We equip and run hybrid operating rooms for hospitals under long service contracts, and we pay for every repair.
For these rooms we need a ceiling-mounted, motor-driven C-arm stand for X-ray angiography.

1. Volume is 200 stands a year. The cost aim is EUR 60,000 each, without tube, collimator and detector.
2. The ceiling is 2,710 mm above the floor and the isocentre 1,080 mm. Nothing may stand on the floor.
3. The ceiling has 41 mm strut channels every 675 mm. A fixing point takes two M10 screws and at most 8.0 kN downward. Fixed parts may occupy 4.7 m of ceiling length. The stand may weigh 1,100 kg.
4. It carries our tube (40 kg), collimator (15 kg) and flat detector (20 kg, field 300 x 400 mm). Source-to-image distance must reach 1,100 mm and adjust by at least 250 mm.
5. It travels at least 2,400 mm, and approaches the patient from up to 120° either side of the table's head end.
6. Oblique views reach 130° one way and 160° the other; cranial and caudal views reach 90°. The target stays centred while angles change.
7. Rotation scans run at 50°/s or more, cranial and caudal moves at 20°/s.
8. The tube's two high-voltage cables (14 mm, plugs 40 x 150 mm) and its coolant hoses run unbroken from the technical room.
9. On loss of power every axis holds, and staff can still push the stand off the patient.
10. Every moving surface that can reach a patient stops on touch.
11. Motion runs from 230 V and draws at most 3 kW.
12. Motors and drives are changed while the stand hangs. Outer surfaces withstand disinfectant wiping.
13. IEC 60601-1 and IEC 60601-2-43 apply.
14. The maker is a machine builder. No piece may need a tool above EUR 30,000, and three people with one hoist install the stand.

# The design

**One point in space, reached from the ceiling**

1. **Load cases.** Holder, sled, C and imaging parts come to an estimated 360 kg. Two cases rule: the arm diagonal to its travel, which tilts the carriage by an estimated 7 kN m, a hard stop included, and the arm level in rotation, which needs an estimated 1,180 N m.
2. **Three axes meet in the isocentre.** Swivel is vertical, rotation horizontal, and orbit normal to the C. A chain of offset robot joints could reach the same views, but every angle would need several joints in step to keep the target centred. Here one joint does it.
3. **The orbit has two stages.** The C moves ±80° in a sled, and the sled adds ±20° on a holder. A single stage would need 200° of travel plus 23° of roller spread. That 223° arc leaves 137° open for table and staff; the 186° C leaves 174°.

**Hanging 7 kN m from strut channel**

4. **Two rails, 900 mm apart.** On one rail, with rollers about 45 mm apart, the tilt would make 7 / 0.045 = 156 kN. Across two rails it makes 7.8 kN. Each extruded rail is 4,200 mm long, with seven fixing points. Four bogies run inside on steel strips; eccentric counter rollers take out the play when a bogie is pulled upward.
5. **Travel.** A 36-tooth pinion on a rack gives 1.27 N m x 50 x 0.87 / 0.054 m = 1,020 N. Accelerating 800 kg at 0.5 m/s² takes 400 N, and rolling about 160 N.
6. **Swivel.** A sealed 420 mm slewing ring carries the column. About 600 kg at 1 m radius, brought to 10°/s in 0.5 s, needs 210 N m; the drive is rated at 600.
7. **Column and holder are sand-cast A356.** Welded steel boxes of these curved, tapering shapes would be heavier and need much hand work on each stand, against the cost aim. In the column's arm (310 x 181 mm, 16 mm wall, 846 cm³) 7 kN m makes 8 MPa. Beside the motor hatch, the weakest section, about 380 cm³ make it 18, against some 80 MPa yield as cast, so strength leaves room for hand holes in its back.

**Moving an arm that is not balanced**

8. **Rotation has a larger drive and no counterweight.** At 0.5 m a counterweight would weigh 1,180 / (9.81 x 0.5) = 240 kg and take the stand past 1,100 kg. The 1.5 kW motor gives 4.77 x 5 x 78/36 x 34.86 x 0.75 = 1,350 N m. Its 10 N m brake holds 3,780. The hollow cycloidal reducer's bearings take 8.8 kN m; all 360 kg at the isocentre would make 360 x 9.81 x 1.36 = 4.8.
9. **Orbit runs on wires.** Thirty-two grooved rollers run on 10 mm wires of 100Cr6, pressed into the aluminium arcs. Full hardened steel rings would be heavier and dearer. One 750 W motor drives both stages and gives the C 1,400 N m. The C and its load, an estimated 212 kg, would have to sit 0.67 m off centre to need that; tube and detector largely balance each other.
10. **Two belts drive the C.** Either can hold it: 1,400 / 1.044 = 1,340 N, plus 650 N of tension, against 10 kN breaking load. Gears alone hold the sled.
11. **Lift.** The drive, through a 16 x 5 ball screw, is rated at 1,000 N. Slide, detector and drapes, an estimated 42 kg, weigh 410 N.
12. **Detector and collimator turn.** Each has a crossed-roller ring and 12 N m. With the beam level, that holds a 27 kg detector up to 45 mm off centre.

**High-voltage cables through a turning joint**

13. **The loom winds instead of twisting.** Rotation covers 330°. Back cover and the holder's inner wall are only 470 mm apart, and bends use up part of that, so a twisted loom would be short and hard on the high-voltage cables. The lines lie side by side as a band that winds like a clock spring between a fixed pan and a drum. They then pass a 66 mm guard tube, wide enough for the 40 mm plugs.
14. **Elsewhere** an energy chain follows the carriage, a hose loop on the deck takes the swivel, and a hanging hose feeds the C. Hose elbows are split, so no plug has to pass them.

**Touch and wiping**

15. **Sensors** sit where the patient is nearest: a contact bumper behind the detector cap, sprung switches under the collimator hood, contact strips at the lift, and proximity pads in the tube and tower covers.
16. **Most large covers are vacuum-formed ABS, 3 mm.** Injection tools for covers up to about a metre long would exceed EUR 30,000. Only the small collimator hood is moulded.

**Making**

- Rails, C and cable duct: extruded; C and duct are then rolled.
- Column, holder, tube cradle, lift bracket: sand-cast, seats machined.
- Carriage: laser-cut S235 and hollow section, welded, ring seat faced afterwards.
- Plates: laser-cut or milled. Gears: hobbed; racks have machined teeth.
- Hose fittings and wipers: printed, as 200 sets repay no mould.
- Bought: motors, reducer, bearings, rollers, belts, ball screw, drives, sensors.

**Installing and servicing**

1. Slide the strips into the rails; hang the rails.
2. Join carriage and column on the floor, lift them with the hoist, run them into the rails, and fit end stops and rack.
3. Bolt on the holder; run on the sled, then the C; tension the belts.
4. Fit tube, collimator, lift and detector.
5. Wind the loom, close the hoses, fit the covers, calibrate.
6. For service, five hatches lower the travel and swivel motors, drives and breakers. The rotation motor leaves through the column's back. Pins lock C and sled while the orbit motor or belts are out. Their holes meet only at mid-orbit; how to bring a C there whose motor died elsewhere has to be worked out. The rotation motor takes its brake along, so a set screw M6 x 12 with a dog point first locks the holder. Between loom roof and motor it goes through the motor plate into a tooth gap of the reducer's wheel, where the level arm's 1,180 N m leave 1,180 / 34.86 / 0.117 = 290 N. A gap comes every 0.13° of rotation; if a dead motor stops short of one, the hoist holds the arm until the screw is in. The lift's brake leaves with its motor as well, but with the beam turned level first, the slide's 410 N bear on its guides and none pull along the screw.

**Check against the brief**

- Cost: not costed. Castings, formed covers and repeated parts serve it.
- Room: met; nothing stands on the floor. The C's end caps pass only 23 mm above it, and in rotation its back hardly higher. Both could crush a foot, so the caps need contact edges, and caps and back need proximity pads that slow them only when a foot is near; whether pads can tell a foot from the floor is to be tested. Drawn back, the tower would touch the floor, so the controller must first run the lift out 50 mm. Its corner then still passes at 1,080 - √(1,042² + 181²) = 22 mm, and needs the same guards.
- Fixing load: to be tested. Estimate: 1.7 (column and arm) + 0.6 (carriage) + 5.4 (tilt) + 0.1 (rail) = 7.8 kN, close to 8.0. It has to be recalculated from weighed parts; if it comes out higher, the bogies must stand further apart.
- Ceiling length: met, 4,200 mm.
- Mass: 904 kg specified; to be weighed.
- Source to image: met, 909 to 1,209 mm, or to 1,159 mm with the detector under the table. Near the end of the lift the tower may push the hanging hose aside; if trials show that it snags or chafes, the hose must be rerouted.
- Travel and approach: met, 2,700 mm and ±135°.
- Views: met, 150° and 180°, and ±100°. The axes meet in the target; how far the arm's sag shifts it has to be worked out.
- Speeds: 60°/s and 25°/s by gearing; to be tested under load.
- Unbroken lines: met by the routing; drawing the plugs through is to be tested.
- Power loss: brakes hold every axis. A battery frees travel and swivel; the pushing force is to be tested. With a level beam, set by rotation from the head end or by orbit from the side, tube and detector flank the patient and block both axes, so the C has to be turned upright first. For that, a 6 kVA battery supply in the technical room takes over when the mains fail. It feeds the joysticks and the stand, whose line carries at most 230 x 25 = 5,750 VA; 90° at 10°/s take 9 s, or up to 1.1 x 1.57 / 0.05 = 35 s while a pad sees the patient within 100 mm and holds the arm's end, 1.1 m out, to 50 mm/s. This is to be tested too. Still missed if the cabinet's RCD or a breaker on the carriage trips: both lie behind the battery supply, and a level beam then stays until power is back. Rotation and orbit need a feed or a hand drive that works without them; neither is in the model yet.
- Stop on touch: missed. The C, sled, holder, column and the lift bracket's covers have no sensors, and the tube and tower covers and the detector's upper shell only proximity sensors. All need touch-sensing skins; whether these fit where the C passes the sled has to be worked out.
- Supply: 230 V, 3 kW rated, but the five 230 V servo motors add up to 1,500 + 750 + 3 x 400 = 3,450 W before losses. The controller must cap their joint draw; to be tested.
- Service: to be tested for each motor and drive, and for the holder's lock with the arm level.
- Life: not shown; wear of loom, belts, wires and rollers needs a sum and an endurance run.
- Wiping and standards: to be tested.
- Tooling and crew: tools not costed; installation to be tested.
- Making risks: milling the C's wire seats is a long machine run, and the column's first castings need checking for voids.

**Where the arm can still trap someone**

Touch skins, and foot guards on C and tower, are still missing from the model below. Both hold up its release. A breaker that trips on the carriage, or the RCD in the cabinet, can also leave a level beam round the patient until its power is back, which holds up the release as well.

design.py (build123d, millimetres) builds the pieces and their assembly, and ends with product, the parts list, where each made piece names the folder of its shop programs. Its other words: bodies: what moves as one, the first standing still; joins: how the copies of a body hold; joints: a tree, each at 0 in the pose drawn; couples: gears, screws, belts and cables; cables: drawn only; order: each copy with the way it comes from, and how far; show: about six seconds of the product at work; stands: false if it is held, hung or bolted down; mounted: what a wall, door or bench holds; part_of: the larger machine; yearly: how many are made in a year; spec: the ratings, loads, sizes and flows of such a product; drives: what moves each axis; tools: tool points with their payload; tolerances: datums, sizes and fits that matter, by piece. Part 1 of 6:

FILE: design.py
"""Ceiling-mounted C-arm angiography stand.

Sizes are given about the isocentre: x runs from the column to the open side of the C, z is up.
Arcs and side covers are drawn flat, with the orbit axis as their z; their angles count from +x over the top.
"""
import math
from bisect import bisect
from collections import defaultdict
from contextlib import contextmanager
from functools import cache
from itertools import accumulate

from build123d import *


# ---- pose and ranges
ISO_HEIGHT, CEILING = 1080, 1630
FLOOR_GAP = 74.5  # the stand hangs this far clear of the room's floor; the assembly's z = 0 is its lowest point
HEAD_SIDE = 90  # the table stands across the rails; the swivel counts from its head end, so the arm never passes the hose outlet
SWIVEL, ROTATION, ORBIT, LIFT, TURN = -75, 24, 23, -135, -12
TRAVEL_RANGE, SWIVEL_RANGE, ROTATION_RANGE = (-650, 2050), (-135, 135), (-150, 180)
ORBIT_RANGE, LIFT_RANGE, TURN_RANGE = (-80, 80), (-300, 0), (-90, 90)  # the sled adds a quarter: 100 degrees of orbit each way
# The controller runs the lift out by 50 before the detector passes under the table: drawn back, its tower would touch the floor.

# ---- common sizes
WALL, RIM_GAP, COVER_DRAFT, CAST_DRAFT = 3, 0.3, 3, 1.2
MODULE, GEAR_WIDTH, BACKLASH, GEAR_BORE = 3, 20, 0.2, 24
LARGE_PINION, SMALL_PINION = 36, 18
CLEAR = {3: 3.4, 4: 4.5, 5: 5.5, 6: 6.6, 8: 9, 10: 11, 12: 13.5}
LOOSE, WASHERS = {4: 5.5, 8: 11}, {4: (9, 4.3, 0.8), 8: (16, 8.4, 1.6), 12: (24, 13, 2.5)}  # motors shift in wide holes, to set a belt's tension or a mesh
CLIPS = {10: (1, 9.6, 1.1), 15: (1, 14.3, 1.1), 24: (1.2, 22.9, 1.3), 25: (1.2, 23.9, 1.3), 75: (2.5, 72, 2.65)}  # DIN 471 by shaft: thickness, the groove's diameter and width
KEY_LENGTH, KEYS = 18, {24: (8, 7, 4), 19: (6, 6, 3.5)}  # DIN 6885: width, height, depth in the shaft
RING_GRIP = 0.02  # the seats of outer rings are bored N7
GROUND = (15.01, 20.01, 25.01, 24.03, 30.03)  # journals k5 and press seats, ground within 0.01
HTD = {8: (0.69, 6, 0.4, 2.4), 5: (0.57, 3.3, 0.5, 1.6)}  # by pitch: cord over the tips, groove, its centre under the tips, belt back

# ---- rails
RAIL_Y, RAIL_X, RAIL_Z = 450, (-2870, 1330), 1530
RAIL_HALF, RAIL_FLANGE, RAIL_SLOT, RAIL_ROOM = 44, (65, 10), 13.3, (36, 1542, 1620)
STRIP, UPPER_STRIP, STOP_LENGTH, AXLE_Z = (20, 6), (60, 4), 50, 1579
STRIP_PLAY, LIP, LIP_Y = 0.2, 3, (28.3, 33.3)  # upper and lower strips lie behind extruded lips that leave the rollers 3.3 of float each way
ACCESS_X, ACCESS_D = (-2530, 700), 20  # through these holes in both walls a socket sets the counter rollers of the rear and the front bogies
RAIL_FIXINGS = [(RAIL_X[0] + 75 + 675 * k, y) for k in range(7) for y in (-54, 54)]  # two M10 to each 41 mm strut channel
STOP_SCREWS = (1562, 1596)
RACK_X, RACK_TEETH, RACK_WIDTH, RACK_HEIGHT, RACK_LINE = -1870, 322, 22, 30, 1536  # the pinion stays in mesh onto the buffers
RACK_SCREWS = [(RACK_X + 17 + 300 * k, 1555) for k in range(11)]
RACK_HOLE = 7.5  # wide enough for all eleven M6 to find their threads along 3 m of rail
TRAY_X, TRAY_Y, TRAY_Z, TRAY_LENGTH, TRAY_SHEET, TRAY_BEND = (-1760, -280), (70, RAIL_Y - RAIL_HALF), (1568, 1606), 1479, 4, 6
TRAY_SCREWS, TRAY_SET = [(280 * k - 700, 1595) for k in range(6)], 2  # slots set the trays this far up or down
SPLICE, SPLICE_Y, SPLICE_SCREWS = (80, 200, 4), 175, [(x, y) for x in (-25, 25) for y in (-85, 85)]  # keeps the ends of both trays level
CHAIN, CHAIN_WALL, CHAIN_R, CHAIN_Y, CHAIN_END, CHAIN_SCREWS = 48, 4, 125, 90, 40, [(-10, 0), (10, 0)]
CHAIN_LENGTH = 1900  # it follows the carriage onto the buffers at both ends
CHAIN_LIFT = 7  # the towed end runs this far above the tray, whose edge strays 2.9 at half a degree of bend
CHAIN_SPOT, CONNECTOR_SPOT, CONNECTOR_SCREWS = (-630, CHAIN_Y + 2 * CHAIN_R), (-380, 250), [(-92, 0), (92, 0)]  # from the middle of a tray
TRIP_X, TRIP_Z, RAIL_EARTH = (-2690, 1160), 1536, (-2620, 1594)  # the limit switches trip 20 past the range

# ---- carriage
CARRIAGE_X, DECK_Z, DECK_HALF, SIDE_THICK = (-650, 520), (1415, 1425), 438, 20
BEAM, BEAM_AT = (60, 100, 4, 8), 200
BOGIE_X, BOGIE_THICK, AXLE_X = (-530, 400), 20, (-52, 52)
BOGIE_SCREWS = [(x, z) for x in (-85, 85) for z in (1479, 1508)]
SHIM, SHIM_Z = (220, 58, RAIL_Y - BOGIE_THICK / 2 - DECK_HALF), 1493.5  # picked from 0.5 to 4 thick, to gauge the bogies of the frame as welded
ROLLER_SEAT = (15, 30)
AXLE = (-33, [(25.01, -ROLLER_SEAT[0]), (30.03, ROLLER_SEAT[0]), (25.01, 33)])
GUIDE_X, GUIDE_Z, SIDE_HUB, COUNTER_HUB = 103, 1526, 4, 4
COUNTER_X, COUNTER_Z, ECCENTRIC = 10, 1602.7, 0.28  # counter and side rollers are turned on their hubs until the carriage has no play
COUNTER_HEAD = (13, 5)  # the hexagon on the outer end of the hub: across flats, height
TRAVEL_X, ANGLE_Y, ANGLE, ANGLE_THICK, ANGLE_BEND = 345, -375, (170, 95, 113), 6, 8
ANGLE_SCREWS = [(TRAVEL_X + x, y) for x in (-68, 68) for y in (-335, -300)]
SWIVEL_TEETH, SWIVEL_PINION_Z, SWIVEL_PINION_WIDTH, WASHER_RECESS = 186, 1358, 36, (32, 8)
SPLINE_TEETH, SPLINE_TOOTH, SPLINE_SHAFT, SPLINE_HUB = 18, 2.6, (22.25, 24.75), (22.5, 25.25)  # DIN 5480 25 x 1.25: the brake's 127 N m put 25 MPa on its flanks
DOG, DOG_R, DOG_AT, DOG_SCREWS = (36, 60, 30), 252, 90, [(0, -15), (0, 15)]  # on the swivel gear
LUG, SWIVEL_BUFFER, SWIVEL_BUFFER_Z = (40, 33, 20), 20, 1397  # the buffers stop the arm within 1.3 degrees, short of the hose
SWIVEL_TRIP, SWIVEL_STOP, SWIVEL_SWITCH_R = 0.3, 0.7, 284  # degrees past the range at which the dog trips a switch and meets a buffer
SWITCH_PORTS, RING_ACCESS = [(246, -205), (246, 205)], (22, 4, 45)  # holes for the switches' leads, and for a key to the slewing ring's outer screws
SWIVEL_CENTRES = MODULE * (SWIVEL_TEETH + SMALL_PINION) / 2
BELLY_POST, BELLY_OPENING, BELLY_SEAM, NOSE_X, SEAM = 60, 536, -42, 425, 2  # the halves part on a slant through the hub
BELLY_POSTS = [(x, y) for x in (-440, -300, 0, 300) for y in (-330, 330)] + [(NOSE_X + x, y) for x in (-15, 15) for y in (-250, 250)]
DRIVE_CASE, DRIVE_SPOTS = (60, 120, 98), [(x, y) for y in (-350, 350) for x in (-120, -56, 56)]
DRIVE_SCREWS = [(0, -45), (0, 45)]
BUMPERS, SWITCH, SWITCH_SCREWS = [(-370, 1455), (370, 1455)], (-110, 1475), [(0, -19), (0, 19)]
LIMIT_Y, DECK_EARTH = 386, (-400, 290)
BOX_X, BOX_Y, BOX_Z, BOX_SHEET, BOX_BEND = (-405, 275), (DECK_HALF, 660), (1460, 1522), 2, 2
BOX_SCREWS = [(x, 1495) for x in (-330, -65, 120)]
GLAND_D, GLAND_Z, BUSHING_D, BUSHING_Z = 40, 1490, 60, 1485
BREAKER_SPOT, BATTERY_SPOT = (345, 342), (120, -350)
RESISTOR_CASE, RESISTOR_SPOT = (30, 120, 80), (BATTERY_SPOT[0], -BATTERY_SPOT[1])  # takes what the arm feeds back on its way down
RING_SEAT, RING_PILOT, POST_THICK = (322, 20), 3, 6  # the pad over the slewing ring, and the depth of its faced recess in the deck
OUTLET, OUTLET_R, OUTLET_SLOT, OUTLET_SCREWS = (-265, 450), 120, (62, 575), [(-42, 71), (42, 71)]
STORE_X, STORE_Y, STORE_Z, CLAMP_Y, CLAMP_EAR = -552, -150, 1455, 320, 40  # the hub's hose keeps 920 to spare in a loop on the deck
RETRACTOR, RETRACTOR_SCREWS = (-410, -370), [(-55, 0), (55, 0)]
LID_POSTS = [(x, y) for x in (-380, 250) for y in (470, 630)]
BOARD, BOARD_SPOTS = (110, 80, 1.6), [(40, 570), (170, 570)]
BOARD_HOLES = [(x, y) for x in (-50, 50) for y in (-35, 35)]
CONTROLLER_SPOT, CONTROLLER_SCREWS = (-140, 595), [(-70, 0), (70, 0)]

# ---- column
HUB_D, HUB_Z, HUB_FLANGE, COLUMN_WALL, COLUMN_EDGE = 520, (1155, 1358), 30, 16, 32
RING_D, RING_TOP, RING_BOLTS, GEAR_BOLTS = (240, 329, 420), 1398, (138, 192, 16), (225, 8)
ARM_Z, ARM_HALF, COLUMN_R, KNEE_R = (1165, 1346), 155, (1488, 1668), (300, 400)
COLUMN_ROWS = [(140, 159), (145, 164), (150, 171), (155, 180), (160, 189), (165, 196), (170, 200), (175, 202)]  # angle, half width
FOOT_ROWS = [(40, 202), (-30, 201), (-85, 197), (-130, 188), (-165, 173), (-195, 150)]  # height, half width
WINDOW_D, WINDOW_ANGLES, HATCH = 140, (139, 151, 163), (284, 400, 90, 30)
BACK_R, BACK_SHEET, BACK_ANGLES, BACK_HALF = 1671, 2, (133, 185.3), (126, 168)
BACK_SCREWS = (134.5, 145, 157, 168, 184.7)
BUTTON_AT, BUTTON_D = 172.5, 22.3  # the brakes' hand release
HUB_CAP_SCREWS, HUB_ELBOW, HUB_SEAM = (222, 6), (-280, 1272), 5
HUB_EARTH = (-HUB_CAP_SCREWS[0], 0, HUB_Z[0])
BOSS_D, SEAT_X, COLLAR_SCREWS = 386, -1420, (30, 150, 210, 330)
REDUCER_D, REDUCER_BOLTS, OUTPUT_Z, REDUCER_BORE = (347, 284, 230, 130), (158, 12), 60, 80
REDUCER_ROOM, SLING_HOLE = 336, (50, 143.2)
OUTPUT_BOLTS = [(72 * math.sin(math.radians(a)), 72 * math.cos(math.radians(a))) for a in (15, 45, 135, 165, 195, 225, 315, 345)]
OUTPUT_PINS = (-72, 72)
DOWEL_D, DOWEL_DEPTH, DOWEL_FLOAT = 10, 16, 0.5  # column and holder take their second dowel in a slot, with this much room each way
HUB_FIXINGS, FOOT_FIXINGS = (138, 8), [(-92, 160), (92, 160), (-25, -123), (25, -123)]  # holes for the machining fixture, under ring, collar and cover
ROTATION_TEETH, ROTATION_LEAN, WHEEL_Z, WHEEL_BORE = 78, 26, -110, 98
GUARD_D, GUARD_END, GUARD_FLANGE, GUARD_MOUTH = (66, 79.4), -130.5, (99, 3), 3
GUARD_SEAT, GUARD_NOTCH, GUARD_SCREWS = (75, -118, -122.2), 12, (44.5, (0, 110, 250))  # the drum's seat: diameter, shoulder, circlip; the screws fit one way only
PILLARS, PILLAR_D, PILLAR_Z, INPUT_BOLTS = (132, (35, 145, 215, 325)), 18, (-113, -55), (57, 6)
MOTOR_FACE, PLATE_HALF, PLATE_BORE = PILLAR_Z[0] - 8, (122, 112), 130
ROTATION_LOCK = 121  # at this angle a key passes between loom roof and gearmotor, to a screw that blocks the wheel while the motor is out

# ---- the loom's store, behind the reducer: a flat band that winds like a clock spring between a pan on the motor plate and a drum on the guard tube
LANE_FRONT, LANE_WIDTHS, TIE, TIE_WALL, TIE_HOLE = -133.5, (15, 15, 10, 10, 14, 14), (1, 3.6), 3, 4.2  # six lanes side by side, each tied to pan and drum
LANE_EDGES = list(accumulate((-width - TIE[0] for width in LANE_WIDTHS), initial=LANE_FRONT))
PAN_WALLS, PAN_BEND, PAN_BACK = [(-90, 171, (-95, 60)), (-45, 185, (-32, 42)), (0, 176, (-50, 85))], 4, -216  # direction, inner face and ends of each wall
PAN_EDGE = [(150, 85, 8), (120, 55, 8), (92, 55, 8), (92, -58, 8), (70, -80, 8), (-95, -80, 8)]
PAN_SCREWS, PAN_PINS, PAN_TIES = [(-60, -98), (106, -50), (106, 45)], [(-30, -98), (106, 20)], (70, 60)
ROOF_X, ROOF_Y, ROOF_LIP = (-70, 24), (66, 93), (30, 45, -142)  # the lip's fall, length and front edge, behind the gearmotor's screws
ROOF_SCREWS, ROOF_PINS = [(-58, 76), (12, 76)], [(-40, 76), (-6, 76)]
ROOF_TAB, ROTATION_SWITCH = ((-38, 18), 114), (-10, 107)  # ends and top of the tab at the roof's back, and the place of the limit switch on it
TAB_BACK = PAN_BACK - PAN_BEND - TIE_WALL
DRUM_R, DRUM_WEB, DRUM_RIMS, DRUM_RIM, DRUM_BACK, RIM_TAPER = 58, 4, (84, 92), 2.5, 10, (4, 1)  # the large rim is thick enough for the flag's screws
DRUM_FACES = (LANE_EDGES[0] + DRUM_RIM, LANE_EDGES[-1] - DRUM_RIM)  # of the rims, toward the band
DRUM_BORE, DRUM_DOG, DOG_RELIEF, DRUM_WINDOW = GUARD_SEAT[0] + 0.4, GUARD_NOTCH - 0.6, 5, (40, 1.5)  # the window is a flat across the barrel: its distance from the axis, and from the rims
DRUM_AT, DRUM_TIES = -8, (-27, -37)  # set so, the band has slack left at both ends of the rotation
FLAG_R, FLAG_THICK, FLAG_SCREWS, ROTATION_TRIP = (72, 95), 8, (82, (-7, 7)), 3  # the flag reaches the middle of the switch this many degrees past either end of the rotation
FLAG_HALF = 180 - (ROTATION_RANGE[1] - ROTATION_RANGE[0]) / 2 - ROTATION_TRIP
FLAG_AT = math.degrees(math.atan2(FLAG_R[1], ROTATION_SWITCH[0])) - DRUM_AT - sum(ROTATION_RANGE) / 2 - 180

# ---- holder, sled and C
ARC_HALF, WIRE_D, WIRE_Z, CHANNEL_HALF, CHANNEL_FLOOR = 120, 10, 100, 25, 86
ROLLER, ROLLER_REACH, ROLLER_SHIFT = (15, 47, 19), 26.65, 0.5  # LFR5302-10, and from its axis to the wire's; it is set against one wire, 1 clear of the other
WIRE_OFFSET = ROLLER_REACH + ROLLER_SHIFT
WIRE_GROOVE, WIRE_BED = WIRE_D - 0.08, 6  # each wire is rolled into a tight groove, onto a round bed this wide that takes the rollers' load
HOLDER_R, HOLDER_TOP, HOLDER_TOE, HOLDER_TRACK = (1186, 1355), 156, (-765, -945), 1250
HOLDER_WIRES, HOLDER_RACK, HOLDER_RACK_Z = (156.2, 227.5), (788, 356, 466, 1206), -90  # teeth in a full ring, first, last, back
HOLDER_RACK_SCREWS, HOLDER_PLUGS, PLUG_D, FLANGE_D = (1196, (165, 175, 185, 194, 202, 210)), (192, 216), 60, 190
HOLDER_FIXINGS, FLANGE_FIXINGS = (163, 180, 200, 222), [(y, z) for y in (-125, 125) for z in (-44, 44)]  # holes in the channels' floors and beside the flange for the machining fixture
FLANGE_THICK, FLANGE_SEAT = 30, 26  # the seats of the washers, which put 38 kN a screw on the casting at 123 MPa
HOLDER_ROOM, ROOM_WAIST = (1339, 104, 18), 76  # the hollow's back, half width and corner, and its half width between the channels
FEED_RIBS, FEED_RIB = (164.5, 196.5, 218.5), (38, 40, 2.3, 8)  # they feed the lower channel's outer wall as it freezes: thickness, crown, half angle of the foot, corner
HOLDER_CAP, HOLDER_CAP_SCREWS, HOLDER_EARTH = 8, [(1291, -104), (1291, 104)], (1339, HOLDER_PLUGS[0])
SLED_STOP, SLED_STOPS, SLED_STOP_SCREWS = (16, 80, 44), (160.3, 221.5), [(0, -25), (0, 25)]  # met before a roller leaves its wires
STOP_PIN_D, STOP_PINS = 16, [(1194, 183), (1194, 199)]
DUCT, DUCT_ANGLES, DUCT_SCREWS = (12, 38, 24, 1.5), (182, 229), (187, 198, 228)  # depth, half width, half mouth, wall
LOCK_D, LOCK_R = 10.2, (967, 1205)  # pins through the left cheek hold C and sled while their motor or belts are out
SLED_AT, CHEEK_Z, CHEEK_R, CHEEK_HALF = 195, (125, 145), (952, 1293), 14.3
ROLLER_ANGLES, BUSH_D, BUSH_OFFSET = {2.8: 1, 5.7: -1, 8.6: -1, 11.5: 1}, 22, 1  # each way from the sled's middle: on the outer wire (1) or the inner (-1)
STUD_SHIM, STUD_FILLET = (32, 14.1, 1), 0.8  # the shim is picked to bring the roller's groove onto its wire
BLOCK, BLOCK_R, BLOCK_ANGLE, BLOCK_SCREWS = (118, 36), 1112, 12.8, (-38, 38)  # the blocks keep fingers from the idlers and the pinion
WIPER_ANGLE, WIPER_LENGTH, WIPER_GAP, WIPER_SEAT, WIPER_SCREWS = 13.3, 12, 2, 10, [(-6, 0), (6, 0)]
DRIVE_R, DRIVE_AT, ORBIT_TEETH, TELESCOPE_TEETH, SLED_POST = 1110, 194.6, 40, (24, 45), 40
TELESCOPE_Z, TELESCOPE_BORE, TELESCOPE_WIDTH = 149, 19, 26
IDLER_D, IDLER_HALF, IDLER_ANGLES, IDLER_BOLTS = 120, 24, (-7.6, 6.3), (26, 4, 45)  # the size that a steel-cord 8M belt asks for on its back
HOUSING_D, HOUSING_FLANGE, HOUSING_BOLTS = 64, (90, 10), (38.5, 3, 103)
C_R, C_ENDS, C_TRACK, C_WALL = (935, 1050), (102, 288), 1008, 14
CAP_NOTCH = (14, 112)  # where the caps stop the rollers and pass the wipers: half width, and height of the step
BELT_R, BELT_WIDTH, BELT_Z, BELT_GROOVE = (1040, 1044.1, 1045.6), 20, (-10.3, 10.3), 21  # floor of the groove, cords, back
IDLER_GROOVE = (1044.5, IDLER_HALF + 1.5)  # floor and half width where the idlers dip into the C's back
BELT_ANCHOR, BELT_CLAMP, BELT_SCREW_R = (0, 11, 59), (14, 44, 94), 1045  # from the C's ends, belts taut: the clamp's nose, the belt's end, the clamp's mouth
C_SHORT_WIRE = 16  # each race is a long and a short length; the joints of the inner and the outer one lie at opposite ends
C_CAP, C_CAP_SCREWS = 8, [(r, z * s) for r, z in ((963, 104), (1041, 84)) for s in (-1, 1)]
INLET_AT, C_PORTS, PORT_D, LOOM_PORT, PLUG_PORT = 147, ((111, 38), (244, 0)), 40, 50, 90  # the high-voltage plugs, 40 x 150, pass before the split grommets go in; into the C, aslant
INLET_BOLTS = [(INLET_AT + a, -10) for a in (-4, 4)]
HOSE_D, ELBOW_D, ELBOW_R, ELBOW_SCREWS = 54.5, 66, 55, [(0, -45), (0, 45)]  # corrugated conduit NW 48
CUFF, CUFF_RIBS, CUFF_RIB = 25, (6, 12.5, 19), (50.5, 2)  # split cuffs close three ribs, by bore and width, into the hose's grooves
CUFF_LUG, INLET_CUFF_D = (11, 10, 6), 62  # the lugs for two M4 screws: diameter, and length on the side of the insert and of the head

# ---- tube end
TUBE_Z, TUBE_D, TUBE_X, FOCUS_Z = -805, 180, (-230, 170), -785
CRADLE_BOLTS, CRADLE_PINS = [(a, z) for a in (263, 277) for z in (-45, 45)], [(270, -30), (270, 30)]
SADDLE, CRADLE_FACE = 16, -910
MOUNT, MOUNT_Z = (278, 212, 60), (-705, -690)
MOUNT_SCREWS = [(x, y) for x in (-55, 0, 55) for y in (-98.5, 98.5)]
TUBE_SCREWS = [(x, y) for x in (-72, 72) for y in (-66, 66)] + [(105, -30), (105, 30)]
CONE, CONE_WALL, CONE_PORT, CONE_SCREWS = [(35, -713), (35, -671), (47, -626)], 3, 43, (27, 3)  # lead from inside the tube's port to inside the collimator
HOOD_FOOT, HOOD_SHOULDER, HOOD_TOP = (299, 233, 68), (297, 231, 67), (174, 164, 44)  # length, width, corner
HOOD_Z = (-707, -650, -470)
HOOD_SCREWS, HOOD_SCREW_Z, MOUNT_PORT, MOUNT_EARTH = (-28, 28), -680, (-110, 72), (-110, -72)
HOOD_SWITCH_Y, HOOD_SWITCH_SCREWS, HOOD_FLOAT = 97, [(-15, 0), (15, 0)], 7  # the hood floats every way on four sprung switches
PAD, PAD_X, TOWER_PAD, ROOF_PAD = (240, 60, 2), -25, (-123, 760), (40, 160, 2)  # proximity electrodes inside the covers of tube and tower
TUBE_POSTS, TUBE_HALF = [(-170, TUBE_Z), (120, TUBE_Z)], 140

# ---- detector end, with the lift drawn back
BRACKET_X, BRACKET_HALF, BRACKET_FOOT, BRACKET_END = -190, 75, 578, 122
BRACKET_BOLTS, BRACKET_PINS = [(a, z) for a in (107.5, 115, 120) for z in (-50, 50)], [(117.5, -30), (117.5, 30)]
BRACKET_POSTS, LIFT_HALF = [(-202, 872), (-300, 630), (-390, 730)], 118
GUIDE_Y, GUIDE_BLOCKS, GUIDE_RAIL = 48, (605, 720), (572, 1052)
BLOCK_HOLES = [(y, z) for y in (-19, 19) for z in (-15, 15)]
GUIDE_SCREWS = [GUIDE_RAIL[0] + 30 + 60 * k for k in range(8)]
SLIDE_X, SLIDE_Z, SLIDE_HALF = (-166, -154), (556, 1055), 85
APRON, LOOP_Z = 107, (845, 1032)  # half width of the slide, which shuts the tower's back, and where it is cut away for the cables' loop
LIFT_WALL_X, LIFT_WALL_Z = BRACKET_X + 6, (562, 914)  # wall and nose give the tower one flat face to run along, 3 from its edges
WALL_SCREWS, WALL_PORT = [(0, 620), *((y, z) for y in (-55, 55) for z in (785, 850))], ((-109, -87), (600, 660))
NOSE_TOP, NOSE_SCREWS, NOSE_SEAT, CONTACT_STRIP = 1017, [(1020, -50), (1020, 50)], 9, (6, 216, 12)  # strips guard both ends of that face
NOSE_PORT, COVER_PORT = (10, 1020), (9.5, -202, 85)  # for the upper and the lower strip's leads
NOSE_FILLER = 0.1  # room for the filler that smooths the layers on its slanted faces
HEAD_Z, SHELF_Z, BRIDGE_THICK = (612, 630), (655, 676), 12
SHELF_STEP, SUPPORT_Z, SUPPORT_BOLTS = (26, 667), (658, 688), (22, 4, 45)  # the motor's seat; inner rings and screws of the FK12
HEAD_SCREWS, SHELF_SCREWS, BRIDGE_SCREWS = (-72, -20, 20, 72), [(-24, 662), (24, 662)], (-45, 45)
SCREW_X, NUT_Z, LIFT_TEETH, LIFT_MODULE, LIFT_GEAR_Z, LIFT_GEAR = -122, (705, 735), 38, 1.5, 637, (8, 14)  # width of the teeth, and with the hub
LIFT_CENTRES = LIFT_MODULE * LIFT_TEETH
NUT_SCREWS, NUT_EARS = [(x, y) for x in (-16, 16) for y in (-10, 10)], (692, 748)
LIFT_BUFFER = 20
TOWER_POSTS, TOWER_TABS = [(-130, 621), (40, 621)], [(sum(SLIDE_X) / 2, z) for z in (825, 1039)]
TURN_TEETH, TURN_MOTOR, TURN_TOP, TURN_HEADS = (80, 16), (-104, -15), 58, 42.5
TURN_FOOT, TURN_SCREWS = 4, [(4, -27), (-26, -27), (-26, 12)]
TURNTABLE, TURNTABLE_BORE, FLARE = (19, [(79.95, 22), (112, 42)]), 72, [(46.5, TURN_TOP), (46.5, TURN_HEADS), (42.5, TURN_HEADS), (36, 20.5)]  # the bore flares round the lead cone
TURN_RING, TURN_RELIEF = 22, (134, 1.5)  # both rings of the RU124 are flush, so its seat is relieved under the one that turns
TURN_BOLTS, TABLE_BOLTS, TURN_BORE = ((74, 10, 18), (48.5, 10, 18)), (53, 5), 76  # RU124: ten holes in each ring
TURN_STOP, STOP_SLEEVE = 2, (10, 5.3, 15)  # this many degrees past the range, a pin in the turntable meets a sleeve under one of the ring's screws
TURN_PIN_D, TURN_PIN_R, TURN_PIN_Z = 6, 43, 32  # the pins' inner ends, and their height
TURN_PIN_AT = TURN_RANGE[1] + TURN_STOP + math.degrees(math.asin((STOP_SLEEVE[0] + TURN_PIN_D) / 2 / TURN_BOLTS[0][0]))
TURN_PINS = [(TURN_BOLTS[0][2] + side * TURN_PIN_AT, TURN_PIN_Z) for side in (-1, 1)]
NECK, CARRIER, CARRIER_SCREWS = 32, (240, 300, 8), [(x, y) for x in (-100, 100) for y in (-130, 130)]
SHELL_SCREWS = [(x, y) for x in (-100, 100) for y in (-85, 85)]
FACE_Z, CAP_Z, PANEL_FACE, SEAM_Z = 401, 405, 424, 454  # grid and cap ride on the safety edge, which trips within 2 every way and gives 6 more
CAP_RIM_Z, CAP_RECESS = 397, (346, 424, 10)  # the grid lies in a recess, 4 behind the cap's face
PANEL, FIELD, GRID = (350, 450), (300, 400), (322, 422)
CAP_SCREWS, GRID_LATCHES = [(x, y) for x in (-156, 156) for y in (-180, 180)], [(x, y) for x in (-166.5, 166.5) for y in (-120, 120)]
BAND_Z, BAND_THICK = (432, 468), 1.5  # a proximity electrode round the detector
EDGE_SCREWS, EDGE_FOOT = [(x, y) for x in (-163, 163) for y in (-60, 60)], 5


def oblong(length, width, radius, x=0):
    return [(x + a * length / 2, b * width / 2, radius) for a, b in ((-1, -1), (1, -1), (1, 1), (-1, 1))]


def between(x, y, radius=5):
    return [(x[i], y[k], radius) for i, k in ((0, 0), (1, 0), (1, 1), (0, 1))]


def flat(radius, angle):
    return radius * math.cos(math.radians(angle)), radius * math.sin(math.radians(angle))


def fan(inner, outer, half, radius):
    """Corners of a round-cornered sector about the middle of the sled."""
    peak, bow = 1 / math.cos(math.radians(half)), 0.78
    return [(*flat(inner, SLED_AT - half), radius), (*flat(outer, SLED_AT - half), radius), (*flat(outer * peak ** bow, SLED_AT), outer * 0.88),
            (*flat(outer, SLED_AT + half), radius), (*flat(inner, SLED_AT + half), radius), (*flat(inner * peak ** bow, SLED_AT), inner * 0.88)]


def bow(radius, start, end):
    """The corner whose rounding follows an arc about the isocentre."""
    return *flat(radius / math.cos(math.radians(end - start) / 2), (start + end) / 2), radius - 7


# ---- hatches under the deck, on which drives, breakers and gearmotors come down while the carriage hangs: window, plate, screws
HATCH_Z = (DECK_Z[0] - 10, DECK_Z[0])
DRIVE_HATCH = (between((-153, 153), (288, 412), 3), between((-174, 174), (286, 420)), [(x, y) for x in (-162, 162) for y in (305, 395)])
BREAKER_HATCH = (between((244, 446), (285, 399), 3), between((236, 454), (264, 421)), [(x, y) for x in (260, 430) for y in (275, 409)])
SWIVEL_HATCH = ([(x, y, 5) for x, y in ((235, -50), (412, -50), (412, 238), (270, 238), (270, 85), (235, 48))],
                [(x, y, 5) for x, y in ((233, -74), (452, -74), (452, 261), (262, 261), (262, 90), (233, 58))], [(304, -62), (424, -62), (424, 80), (424, 215), (285, 249)])
TRAVEL_HATCH = ([(x, y, 5) for x, y in ((256, -411), (434, -411), (434, -116), (308, -116), (308, -205), (256, -268))],
                [(x, y, 5) for x, y in ((233, -421), (457, -421), (457, -108), (283, -108), (283, -195), (233, -255))], [(x, y) for x in (245, 445) for y in (-400, -285)] + [(296, -135), (445, -135)])

# ---- formed covers: rim, flat crown (corners as x, y, radius), depth, fullness
TUBE_COVER = ([(283, -672, 130), (*flat(934.5, 287.7), 45), bow(932, 231.5, 283.5), (*flat(934.6, 227.2), 22), (-300, -672, 900)],
              [(195, -765, 45), (*flat(872, 283), 25), bow(870, 250, 279), (*flat(872, 243), 20), (-260, -765, 500)], TUBE_HALF, 4)
BRACKET_COVER = ([(-110, LIFT_WALL_Z[0], 20), (*flat(932.6, 96.8), 20), bow(932, 99, 124), (*flat(934, 127.5), 26), (-363, LIFT_WALL_Z[0], 80)],
                 [(-130, 590, 12), (*flat(910.5, 98.2), 12), bow(910, 100, 122), (*flat(911, 124.8), 14), (-335, 590, 60)], LIFT_HALF, 6)
TOWER_COVER = ([(-230, 545, 20), (142, 545, 22), (142, 680, 60), (-38, 740, 170), (-76, 1092, 50), (-230, 1092, 20)],
               [(-210, 562, 12), (85, 562, 16), (85, 655, 40), (-68, 712, 170), (-108, 1054, 30), (-210, 1054, 12)], LIFT_HALF, 6)
COVER_SPLIT = LIFT_WALL_X + 3
CARRIAGE_MID, CARRIAGE_LENGTH = sum(CARRIAGE_X) / 2, CARRIAGE_X[1] - CARRIAGE_X[0]
BELLY_COVER = (oblong(CARRIAGE_LENGTH, 2 * DECK_HALF, 35, CARRIAGE_MID), oblong(CARRIAGE_LENGTH - 130, 790, 25, CARRIAGE_MID), BELLY_POST + WALL, 2)
SLED_COVER = (fan(CHEEK_R[0] - 9, CHEEK_R[1] + 9, CHEEK_HALF + 0.55, 36), fan(972, 1273, 13.2, 22), SLED_POST + WALL + 21, 5)
DETECTOR_SHELL = (oblong(397, 487, 45), oblong(280, 350, 40), 71, 2)
DETECTOR_CAP = (oblong(420, 510, 55), oblong(376, 468, 30), 60, 2.5)
HUB_CAP, HUB_COLLAR = (HUB_D / 2, 23, 20), (192.2, 56, 14)  # radius, depth, edge
CUP_LEAN, COLLAR_OPENING = 1.5, 239

CUT, KEEP = Mode.SUBTRACT, Mode.INTERSECT
X, Y, Z = Vector(1, 0, 0), Vector(0, 1, 0), Vector(0, 0, 1)
LOW = (Align.CENTER, Align.CENTER, Align.MIN)
UPRIGHT = Rot(90, 0, 0)  # stands a flat-drawn arc up


# ======== features
def polar(radius, angle, z=0):
    return Vector(*flat(radius, angle), z)


def stood(point):
    return Vector(point.X, -point.Z, point.Y)


def circle(radius, count, start=0):
    return [flat(radius, start + 360 * k / count) for k in range(count)]


def square(half):
    return [(x, y) for x in (-half, half) for y in (-half, half)]


def level(points, z, about=(0, 0)):
    return [Vector(x + about[0], y + about[1], z) for x, y in points]


def slab(x, y, z, mode=Mode.ADD):
    with Locations((sum(x) / 2, sum(y) / 2, sum(z) / 2)):
        Box(abs(x[1] - x[0]), abs(y[1] - y[0]), abs(z[1] - z[0]), mode=mode)


def pegs(d, points, way, length, mode=Mode.ADD):
    with Locations(*[Plane(p, z_dir=way) for p in points]):
        Cylinder(d / 2, length, align=LOW, mode=mode)


def holes(d, points, way, depth):
    pegs(d, points, way, depth, CUT)


def dowel_seats(first, second, way):
    """A hole for one dowel, and for the other a slot that points at it."""
    holes(DOWEL_D, [first], way, DOWEL_DEPTH)
    with BuildSketch(Plane(second, second - first, way)) as slot:
        SlotCenterToCenter(2 * DOWEL_FLOAT, DOWEL_D)
    extrude(slot.sketch, DOWEL_DEPTH, mode=CUT)


def countersink(size, depth):
    """The room for an ISO 10642 screw."""
    return lathed([(0, -1), (1.12 * size + 1, -1), (CLEAR[size] / 2, 1.12 * size - CLEAR[size] / 2), (CLEAR[size] / 2, depth), (0, depth)])


def sunk(size, points, way, depth):
    add([Plane(p, z_dir=way) * countersink(size, depth) for p in points], mode=CUT)


def disc(d, z0, z1, mode=Mode.ADD):
    pegs(d, [(0, 0, z0)], Z, z1 - z0, mode)


def rounded(corners, inset=0):
    """A closed outline through corners (x, y, radius), drawn in by inset."""
    points = [Vector(c[0], c[1]) for c in corners]
    inset *= math.copysign(1, sum(a.cross(b).Z for a, b in zip(points, points[1:] + points[:1])))
    bends = []
    for k, point in enumerate(points):
        a, b = (point - points[k - 1]).normalized(), (points[(k + 1) % len(points)] - point).normalized()
        radius, turn = (*corners[k], 0)[2], math.atan2(a.cross(b).Z, a.dot(b))
        reach, side, middle = radius * math.tan(abs(turn) / 2), math.copysign(1, turn), Z.cross(a + b).normalized()
        if radius:
            bends.append([point - a * reach + Z.cross(a) * inset, point + middle * (side * radius * (1 / math.cos(turn / 2) - 1) + inset), point + b * reach + Z.cross(b) * inset])
        else:
            bends.append([point + middle * inset / math.cos(turn / 2)])
    edges = []
    for bend, following in zip(bends, bends[1:] + bends[:1]):
        edges += [Edge.make_three_point_arc(*bend)] if len(bend) > 1 else []
        edges.append(Edge.make_line(bend[-1], following[0]))
    return Wire(edges)


def prism(corners, z0, z1, plane=Plane.XY, mode=Mode.ADD):
    extrude(plane.offset(z0) * Face(rounded(corners)), z1 - z0, dir=plane.z_dir, mode=mode)


def turned(corners, angles=(0, 360), mode=Mode.ADD):
    """Corners (radius, z) revolved about z."""
    revolve(Rot(0, 0, angles[0]) * (Plane.XZ * Face(rounded(corners))), Axis.Z, angles[1] - angles[0], mode=mode)


def stepped(start, steps, edge=0.5):
    """Profile of a shaft from its steps (diameter, end), with a lead-in chamfer on each."""
    corners, sizes = [(0, start)], [0, *(d for d, _ in steps), 0]
    for k, (d, end) in enumerate(steps):
        corners += [(d / 2 - edge, start), (d / 2, start + edge)] if sizes[k] < d - 2 * edge - 0.2 else [(d / 2, start)]
        corners += [(d / 2, end - edge), (d / 2 - edge, end)] if sizes[k + 2] < d - 2 * edge - 0.2 else [(d / 2, end)]
        start = end
    return corners + [(0, start)]


def tubular(outer, bore, z0, z1, edge=0.5):
    a, b = bore / 2, outer / 2
    return [(a + edge, z0), (b - edge, z0), (b, z0 + edge), (b, z1 - edge), (b - edge, z1), (a + edge, z1), (a, z1 - edge), (a, z0 + edge)]


def bored(d, z0, z1):
    turned([(0, z0), (d / 2 + 1, z0), (d / 2, z0 + 1), (d / 2, z1 - 1), (d / 2 + 1, z1), (0, z1)], mode=CUT)


def drafted(corners, half):
    """A cast shape, parted at z = 0, that leans in toward both sides."""
    lean = half * math.tan(math.radians(CAST_DRAFT))
    return Solid.make_loft([Pos(0, 0, z) * rounded(corners, inset) for z, inset in ((-half, lean), (0, 0), (half, lean))], ruled=True)


def pillow(rim, crown, depth, fullness, wall=0, count=11):
    """The body of a formed cover, lofted from its rim to its crown. With a wall: the room inside it."""
    spread = sum(math.dist(a[:2], b[:2]) for a, b in zip(rim, crown)) / len(rim) / 1.5
    curve = [(1 - math.cos(t), math.sin(t) ** (2 / fullness)) for t in (math.pi / 2 * (k / 600) ** 3 for k in range(601))]
    run = [0, *accumulate(math.hypot((b[0] - a[0]) * spread, (b[1] - a[1]) * depth) for a, b in zip(curve, curve[1:]))]
    sections = []
    for k in (min(bisect(run, run[-1] * n / count + 1e-6) - 1, 600) for n in range(count + 1)):
        (share, height), (a, b) = curve[k], (curve[max(k - 1, 0)], curve[min(k + 1, 600)])
        slope = math.pi / 2 if k == 600 else math.atan2((b[0] - a[0]) * spread, (b[1] - a[1]) * depth)
        corners = [[u + (v - u) * share for u, v in zip(p, q)] for p, q in zip(rim, crown)]
        z = height * depth - wall * math.sin(slope) if k else -bool(wall) / 4
        sections.append(Pos(0, 0, z) * rounded(corners, height * depth * math.tan(math.radians(COVER_DRAFT)) + wall * math.cos(slope)))
    return Solid.make_loft(sections)


def trim_rim():
    disc(3000, -1, RIM_GAP, CUT)


def formed(shape):
    add(pillow(*shape))
    add(pillow(*shape, WALL), mode=CUT)
    trim_rim()


def other_side(part):
    with BuildPart() as mirrored:
        add(part)
        mirror(about=Plane.XY, mode=Mode.REPLACE)
    return mirrored.part


def key_top(bore):
    _, height, depth = KEYS[bore]
    return bore / 2 - depth + height


def keyed_bore(bore, z0, z1):
    """A bore with a DIN 6885 keyway, or a small one with a flat."""
    disc(bore, z0, z1, CUT)
    if bore in KEYS:
        slab((0, key_top(bore) + 0.3), (-KEYS[bore][0] / 2, KEYS[bore][0] / 2), (z0, z1), CUT)
    else:
        slab((bore / 2 - 1, bore / 2 + 1), (-4, 4), (z0, z1))


def key_shape(bore, z, length=KEY_LENGTH, mode=Mode.ADD):
    width, height, depth = KEYS[bore]
    with BuildSketch(Plane.YZ.offset(bore / 2 - depth)) as seat, Locations((0, z)):
        SlotOverall(length, width, rotation=90)
    extrude(seat.sketch, height, mode=mode)


def clip_groove(d, z, way=1):
    floor, far = CLIPS[d][1] / 2, z + way * CLIPS[d][2]
    turned([(floor, z), (d, z), (d, far), (floor, far)], mode=CUT)


def pitch_radius(teeth):
    return MODULE * teeth / 2


def tooth_angle(teeth, radius, backlash):
    """Half the angle that an involute tooth takes up at that radius."""
    pressure = math.radians(20)
    there = math.acos(min(pitch_radius(teeth) * math.cos(pressure) / radius, 1))
    return math.degrees(math.pi / 2 / teeth - backlash / MODULE / teeth + math.tan(pressure) - pressure - math.tan(there) + there)


def flanks(teeth, first, last, out=True):
    """Corners of a large ring gear's teeth, whose flanks are straight within 0.1."""
    pitch = pitch_radius(teeth)
    low, high = pitch - MODULE * (1.25 if out else 1), pitch + MODULE * (1 if out else 1.25)
    return low, [flat(r, (k + (not out) / 2) * 360 / teeth + s * tooth_angle(teeth, r, BACKLASH if out else -BACKLASH))
                 for k in range(first, last) for r, s in ((low, -1), (high, -1), (high, 1), (low, 1))]


def curved_rack(teeth, first, last, back):
    """Outline of an internal ring gear's segment."""
    low, points = flanks(teeth, first, last, False)
    start, end = (first - 0.5) * 360 / teeth, last * 360 / teeth
    front = Wire.make_polygon([flat(back, start), flat(low, start), *points, flat(low, end), flat(back, end)], close=False)
    return Face(Wire([*front.edges(), Edge.make_three_point_arc(flat(back, end), flat(back, (start + end) / 2), flat(back, start))]))


def spur_gear(teeth, width, module=MODULE):
    pitch = pitch_radius(teeth)
    root, tip = pitch - 1.25 * MODULE, pitch + MODULE
    base = max(pitch * math.cos(math.radians(20)), root + 0.4)

    def at(radius, side, middle=0):
        return flat(radius * module / MODULE, middle + side * tooth_angle(teeth, radius, BACKLASH))

    with BuildLine(mode=Mode.PRIVATE) as tooth:
        for side in (-1, 1):
            Line(at(root, side), at(base, side))
            ThreePointArc(at(base, side), at((base + pitch) / 2, side), at(pitch, side))
            ThreePointArc(at(pitch, side), at((pitch + tip) / 2, side), at(tip, side))
        ThreePointArc(at(tip, -1), at(tip, 0), at(tip, 1))
        Line(at(root, 1), at(root, -1, 360 / teeth))
    extrude(Face(Wire([edge.rotate(Axis.Z, k * 360 / teeth) for k in range(teeth) for edge in tooth.edges()])), width, dir=Z)


def tip_radius(teeth, pitch):
    return round(teeth * pitch / math.tau - HTD[pitch][0], 2)


def grooves(teeth, pitch):
    return circle(tip_radius(teeth, pitch) - HTD[pitch][2], teeth)


def toothed(teeth, pitch, z0, z1):
    """An HTD pulley's rim; its grooves are plain arcs"""
    with BuildSketch(Plane.XY.offset(z0)) as rim:
        Circle(tip_radius(teeth, pitch))
        with Locations(*grooves(teeth, pitch)):
            Circle(HTD[pitch][1] / 2, mode=CUT)
    extrude(rim.sketch, z1 - z0)


def radial(d, spots, radius, depth):
    """Holes at spots (angle, z) that run outward from a radius, or inward for a negative depth."""
    with Locations(*[Plane(polar(radius, a, z), z_dir=polar(math.copysign(1, depth), a)) for a, z in spots]):
        Cylinder(d / 2, abs(depth), align=LOW, mode=CUT)


# ======== rails
def both_sides(half):
    return half + [(-c[0], *c[1:]) for c in reversed(half)]

def rail_section():
    room, floor, roof = RAIL_ROOM
    under, (inner, outer), seat = CEILING - RAIL_FLANGE[1], LIP_Y, UPPER_STRIP[0] / 2 + STRIP_PLAY
    edge, low, high = room - STRIP[0] - 2 * STRIP_PLAY, floor + STRIP[1], roof - UPPER_STRIP[1]
    upper = [(seat, roof), (seat, high - STRIP_PLAY), (inner, high - STRIP_PLAY), (inner, high - LIP), (room, high - LIP)]
    lower = [(room, low + LIP), (outer, low + LIP), (outer, low + STRIP_PLAY), (room, low + STRIP_PLAY), (room, floor), (edge, floor), (edge, floor + LIP), (RAIL_SLOT, floor + LIP, 1)]
    return both_sides(upper + lower + [(RAIL_SLOT, RAIL_Z, 1), (RAIL_HALF, RAIL_Z, 3), (RAIL_HALF, under, 1), (RAIL_FLANGE[0], under, 1), (RAIL_FLANGE[0], CEILING, 1)])


def make_rail(driven=False):
    with BuildPart() as rail:
        prism(rail_section(), *RAIL_X, Plane.YZ)
        holes(CLEAR[10], level(RAIL_FIXINGS, CEILING), -Z, RAIL_FLANGE[1])
        holes(CLEAR[10], [(x, -RAIL_HALF, z) for x in (RAIL_X[0] + STOP_LENGTH / 2, RAIL_X[1] - STOP_LENGTH / 2) for z in STOP_SCREWS], Y, 2 * RAIL_HALF)
        holes(ACCESS_D, [(x, -RAIL_HALF, COUNTER_Z) for x in ACCESS_X], Y, 2 * RAIL_HALF)
        if driven:
            holes(6, [(x, RAIL_HALF, z) for x, z in RACK_SCREWS], -Y, 9)
        else:
            holes(6, [(x, -RAIL_HALF, TRIP_Z) for x in TRIP_X], Y, 17)
            holes(6, [(middle + x, -RAIL_HALF, z) for middle in TRAY_X for x, z in TRAY_SCREWS], Y, 9)
        side = 1 if driven else -1
        holes(5, [(RAIL_EARTH[0], side * RAIL_HALF, RAIL_EARTH[1])], -Y * side, 9)
    return rail.part


def make_drive_rail():
    return make_rail(driven=True)


def make_track_strip(size=STRIP):
    with BuildPart() as strip:
        slab((RAIL_X[0] + STOP_LENGTH + 0.5, RAIL_X[1] - STOP_LENGTH - 0.5), (-size[0] / 2, size[0] / 2), (0, size[1]))
    return strip.part


def make_upper_strip():
    return make_track_strip(UPPER_STRIP)


def stop_section():
    """It fills the rail between the lips, and reaches in front of all three strips."""
    room, floor, roof = RAIL_ROOM
    inner, outer, low, high = LIP_Y[0] - 0.5, LIP_Y[1] - 0.5, floor + STRIP[1] + LIP + 0.3, roof - UPPER_STRIP[1] - LIP - 0.3
    return both_sides([(outer, floor + LIP + 0.3), (outer, low), (room - 0.2, low, 1), (room - 0.2, high, 1), (inner, high), (inner, roof - 1, 1)])


def make_end_stop():
    room = RAIL_ROOM[0]
    with BuildPart() as stop:
        prism(stop_section(), -STOP_LENGTH / 2, STOP_LENGTH / 2, Plane.YZ)
        holes(10, [(0, -room, z) for z in STOP_SCREWS], Y, 22)
        holes(10, [(0, room, z) for z in STOP_SCREWS], -Y, 22)
        holes(8, [(STOP_LENGTH / 2, 0, AXLE_Z)], -X, 18)
    return stop.part


def make_travel_rack():
    pitch, slope = math.pi * MODULE, math.tan(math.radians(20))
    tips, end = RACK_LINE - MODULE, RACK_X + RACK_TEETH * pitch
    gaps = [(RACK_X + (k + 0.5) * pitch + s * (pitch / 4 + BACKLASH / 2 - rise * slope), RACK_LINE + rise)
            for k in range(RACK_TEETH) for s, rise in ((-1, -MODULE), (-1, 1.25 * MODULE), (1, 1.25 * MODULE), (1, -MODULE))]
    with BuildPart() as rack:
        prism([(RACK_X, tips + RACK_HEIGHT), (RACK_X, tips), *gaps, (end, tips), (end, tips + RACK_HEIGHT)], -RACK_WIDTH, 0, Plane.XZ)
        holes(RACK_HOLE, [(x, 0, z) for x, z in RACK_SCREWS], Y, RACK_WIDTH)
    return rack.part


def make_chain_tray():  # the energy chain glides on it, lying on its side
    (edge, wall), (low, top), t = TRAY_Y, TRAY_Z, TRAY_SHEET
    with BuildPart() as tray:
        prism([(edge, low), (wall, low, TRAY_BEND + t), (wall, top), (wall - t, top), (wall - t, low + t, TRAY_BEND), (edge, low + t)], -TRAY_LENGTH / 2, TRAY_LENGTH / 2, Plane.YZ)
        with BuildSketch(Plane.XZ.offset(-wall)), Locations(*TRAY_SCREWS):
            SlotCenterToCenter(2 * TRAY_SET, CLEAR[6], rotation=90)
        extrude(amount=t, mode=CUT)
        sunk(4, [(math.copysign((TRAY_X[1] - TRAY_X[0]) / 2, x) - x, SPLICE_Y + y, low + t) for x, y in SPLICE_SCREWS], -Z, t)
        holes(CLEAR[5], level(CHAIN_SCREWS, low, CHAIN_SPOT) + level(CONNECTOR_SCREWS, low, CONNECTOR_SPOT), Z, t)
    return tray.part


def make_tray_splice():
    length, width, thick = SPLICE
    with BuildPart() as splice:
        prism(oblong(length, width, 8), -thick, 0)
        holes(4, level(SPLICE_SCREWS, 0), -Z, thick)
    return splice.part


# ======== carriage
def ears(size):
    return [(x, y) for x in (-28, 28) for y in (-size / 2 - 12, size / 2 + 12)]


def dog_at(past):
    """The dog's frame so many degrees past each end of the swivel's range, and the side of its leading face."""
    return [(Rot(0, 0, HEAD_SIDE + DOG_AT + end + side * past), side) for end, side in zip(SWIVEL_RANGE, (-1, 1))]


SWIVEL_SWITCHES = [frame * Pos(SWIVEL_SWITCH_R, side * DOG[1] / 2, DECK_Z[0]) * Rot(180, 0, 0) for frame, side in dog_at(SWIVEL_TRIP)]
DECK_POSTS, HATCH_POSTS = [p for p in BELLY_POSTS if p[0] < 0], [p for p in BELLY_POSTS if p[0] >= 0]


def ring_holes(top, thick):
    holes(CLEAR[12], level(circle(RING_BOLTS[0], RING_BOLTS[2]), top), -Z, thick)
    holes(RING_ACCESS[0], level(circle(RING_BOLTS[1], *RING_ACCESS[1:]), top), -Z, thick)


def make_deck():
    top, opposite = DECK_Z[1], [[(-x, -y, *more) for x, y, *more in points] for points in DRIVE_HATCH]
    with BuildPart() as deck:
        prism(oblong(CARRIAGE_LENGTH, 2 * DECK_HALF, 3, CARRIAGE_MID), *DECK_Z)
        disc(RING_D[0], *DECK_Z, CUT)
        disc(RING_D[1], DECK_Z[0], DECK_Z[0] + RING_PILOT, CUT)
        for window, _, screws in (DRIVE_HATCH, opposite, BREAKER_HATCH, SWIVEL_HATCH, TRAVEL_HATCH):
            prism(window, *DECK_Z, mode=CUT)
            holes(8, level(screws, top), -Z, 10)
        ring_holes(top, 10)
        holes(11, level(SWITCH_PORTS, top), -Z, 10)
        holes(4, [(seat * Pos(*p)).position for seat in SWIVEL_SWITCHES for p in SWITCH_SCREWS], Z, 10)
        holes(5, level([*DECK_POSTS, DECK_EARTH, (STORE_X + CLAMP_EAR, CLAMP_Y)], top) + level(RETRACTOR_SCREWS, top, RETRACTOR), -Z, 10)
    return deck.part


def hatch(sizes, *rows):
    """A hatch with wide holes for its screws, tapped holes for the covers' posts under it, and further holes as (diameter, spots, about)."""
    _, outline, screws = sizes
    posts = [p for p in HATCH_POSTS if Face(rounded(outline)).is_inside(p)]
    with BuildPart() as plate:
        prism(outline, *HATCH_Z)
        for d, spots, *about in ((LOOSE[8], screws), (5, posts), *rows):
            holes(d, level(spots, HATCH_Z[1], *about), -Z, HATCH_Z[1] - HATCH_Z[0])
    return plate.part


def make_drive_hatch():
    return hatch(DRIVE_HATCH, *((CLEAR[5], DRIVE_SCREWS, (x, abs(y))) for x, y in [*DRIVE_SPOTS[3:], BATTERY_SPOT]))


def make_breaker_hatch():
    return hatch(BREAKER_HATCH, (5, CONNECTOR_SCREWS, BREAKER_SPOT))


def make_swivel_hatch():  # shifted in its wide holes, it sets the mesh
    return hatch(SWIVEL_HATCH, (84, [(SWIVEL_CENTRES, 0)]), (8, [(y, x) for x, y in ears(90)], (SWIVEL_CENTRES, 0)))


def make_travel_hatch():
    return hatch(TRAVEL_HATCH, (8, ANGLE_SCREWS))


def make_stop_lug():
    width, height, thick = LUG
    with BuildPart() as lug:
        prism(both_sides([(width / 2, 0), (width / 2, -height, 6)]), -thick / 2, thick / 2)
        holes(8, [(0, SWIVEL_BUFFER_Z - DECK_Z[0], -thick / 2)], Z, thick)
    return lug.part


def make_ring_seat():
    size, thick = RING_SEAT
    with BuildPart() as seat:
        prism(oblong(size, size, 20), 0, thick)
        disc(RING_D[0], 0, thick, CUT)
        ring_holes(thick, thick)
    return seat.part


CHAIN_Z = TRAY_Z[0] + TRAY_SHEET + CHAIN / 2
TOW_Z = CHAIN_Z + CHAIN_LIFT


def make_chain_post():  # tows the energy chain
    foot, half = DECK_Z[1] + BEAM[1], CHAIN_END / 2
    with BuildPart() as post:
        prism(both_sides([(half, foot), (half, TOW_Z + 15, 6)]), 0, POST_THICK)
        holes(CLEAR[5], level(CHAIN_SCREWS, 0, (0, TOW_Z)), Z, POST_THICK)
    return post.part


def make_side_plate():
    with BuildPart() as plate:
        slab(CARRIAGE_X, (DECK_Z[1], DECK_Z[1] + BEAM[1]), (0, SIDE_THICK))
        holes(12, [p for x in BOGIE_X for p in level(BOGIE_SCREWS, 0, (x, 0))], Z, SIDE_THICK)
        holes(6, level(BOX_SCREWS, 0), Z, SIDE_THICK)
        holes(GLAND_D, [(0, GLAND_Z, 0)], Z, SIDE_THICK)
        holes(BUSHING_D, [(OUTLET[0], BUSHING_Z, 0)], Z, SIDE_THICK)
    return plate.part


def beam(length):
    width, height, wall, corner = BEAM
    prism(oblong(width, height, corner), -length / 2, length / 2, Plane.XZ)
    prism(oblong(width - 2 * wall, height - 2 * wall, corner - wall), -length / 2, length / 2, Plane.XZ, CUT)
    holes(7, [(0, 0, height / 2)], -Z, wall)  # vent


def make_cross_beam():
    with BuildPart() as part:
        beam(2 * (DECK_HALF - SIDE_THICK))
    return part.part


def make_ring_beam():
    with BuildPart() as part:
        beam(2 * BEAM_AT - BEAM[0])
    return part.part


def make_end_beam():
    middle = DECK_Z[1] + BEAM[1] / 2
    with BuildPart() as part:
        beam(2 * (DECK_HALF - SIDE_THICK))
        holes(11, [(BEAM[0] / 2, y, z - middle) for y, z in BUMPERS], -X, BEAM[2])  # blind rivet nuts M8
        holes(4, [(x, side * LIMIT_Y, BEAM[1] / 2) for _, x in SWITCH_SCREWS for side in (-1, 1)], -Z, BEAM[2])
        holes(4, [(BEAM[0] / 2, SWITCH[0], SWITCH[1] + z - middle) for _, z in SWITCH_SCREWS], -X, BEAM[2])
    return part.part


def make_bogie_plate():
    with BuildPart() as plate:
        prism(both_sides([(120, 1464, 12), (120, GUIDE_Z, 2), (85, GUIDE_Z, 3), (85, 1613, 12)]), -BOGIE_THICK / 2, BOGIE_THICK / 2)
        holes(30, [(x, AXLE_Z, BOGIE_THICK / 2) for x in AXLE_X], -Z, BOGIE_THICK)
        holes(CLEAR[12], level(BOGIE_SCREWS, BOGIE_THICK / 2), -Z, BOGIE_THICK)
        holes(10, [(x, COUNTER_Z, BOGIE_THICK / 2) for x in (-COUNTER_X, COUNTER_X)], -Z, BOGIE_THICK)
        holes(10, [(x, GUIDE_Z, 0) for x in (-GUIDE_X, GUIDE_X)], -Y, 17)
    return plate.part


def make_bogie_shim():
    length, height, thick = SHIM
    with BuildPart() as shim:
        prism(oblong(length, height, 8), -thick / 2, thick / 2, Plane((0, SHIM_Z)))
        holes(CLEAR[12], level(BOGIE_SCREWS, -thick / 2), Z, thick)
    return shim.part


def make_bogie_axle():
    with BuildPart() as axle:
        turned(stepped(*AXLE))
        for side in (-1, 1):
            clip_groove(25, side * ROLLER_SEAT[1], side)
    return axle.part


def make_motor_angle():
    y, z, t, axis = ANGLE_Y, HATCH_Z[1], ANGLE_THICK, RACK_LINE - pitch_radius(LARGE_PINION)
    with BuildPart() as angle:
        width, foot, height = ANGLE
        prism([(y, z + height), (y, z, ANGLE_BEND + t), (y + foot, z), (y + foot, z + t), (y + t, z + t, ANGLE_BEND), (y + t, z + height)], TRAVEL_X - width / 2, TRAVEL_X + width / 2, Plane.YZ)
        holes(40.4, [(TRAVEL_X, y, axis)], Y, t)
        holes(CLEAR[6], [(TRAVEL_X + a, y, axis + b) for a, b in square(22)], Y, t)
        holes(CLEAR[8], level(ANGLE_SCREWS, z), Z, t)
    return angle.part
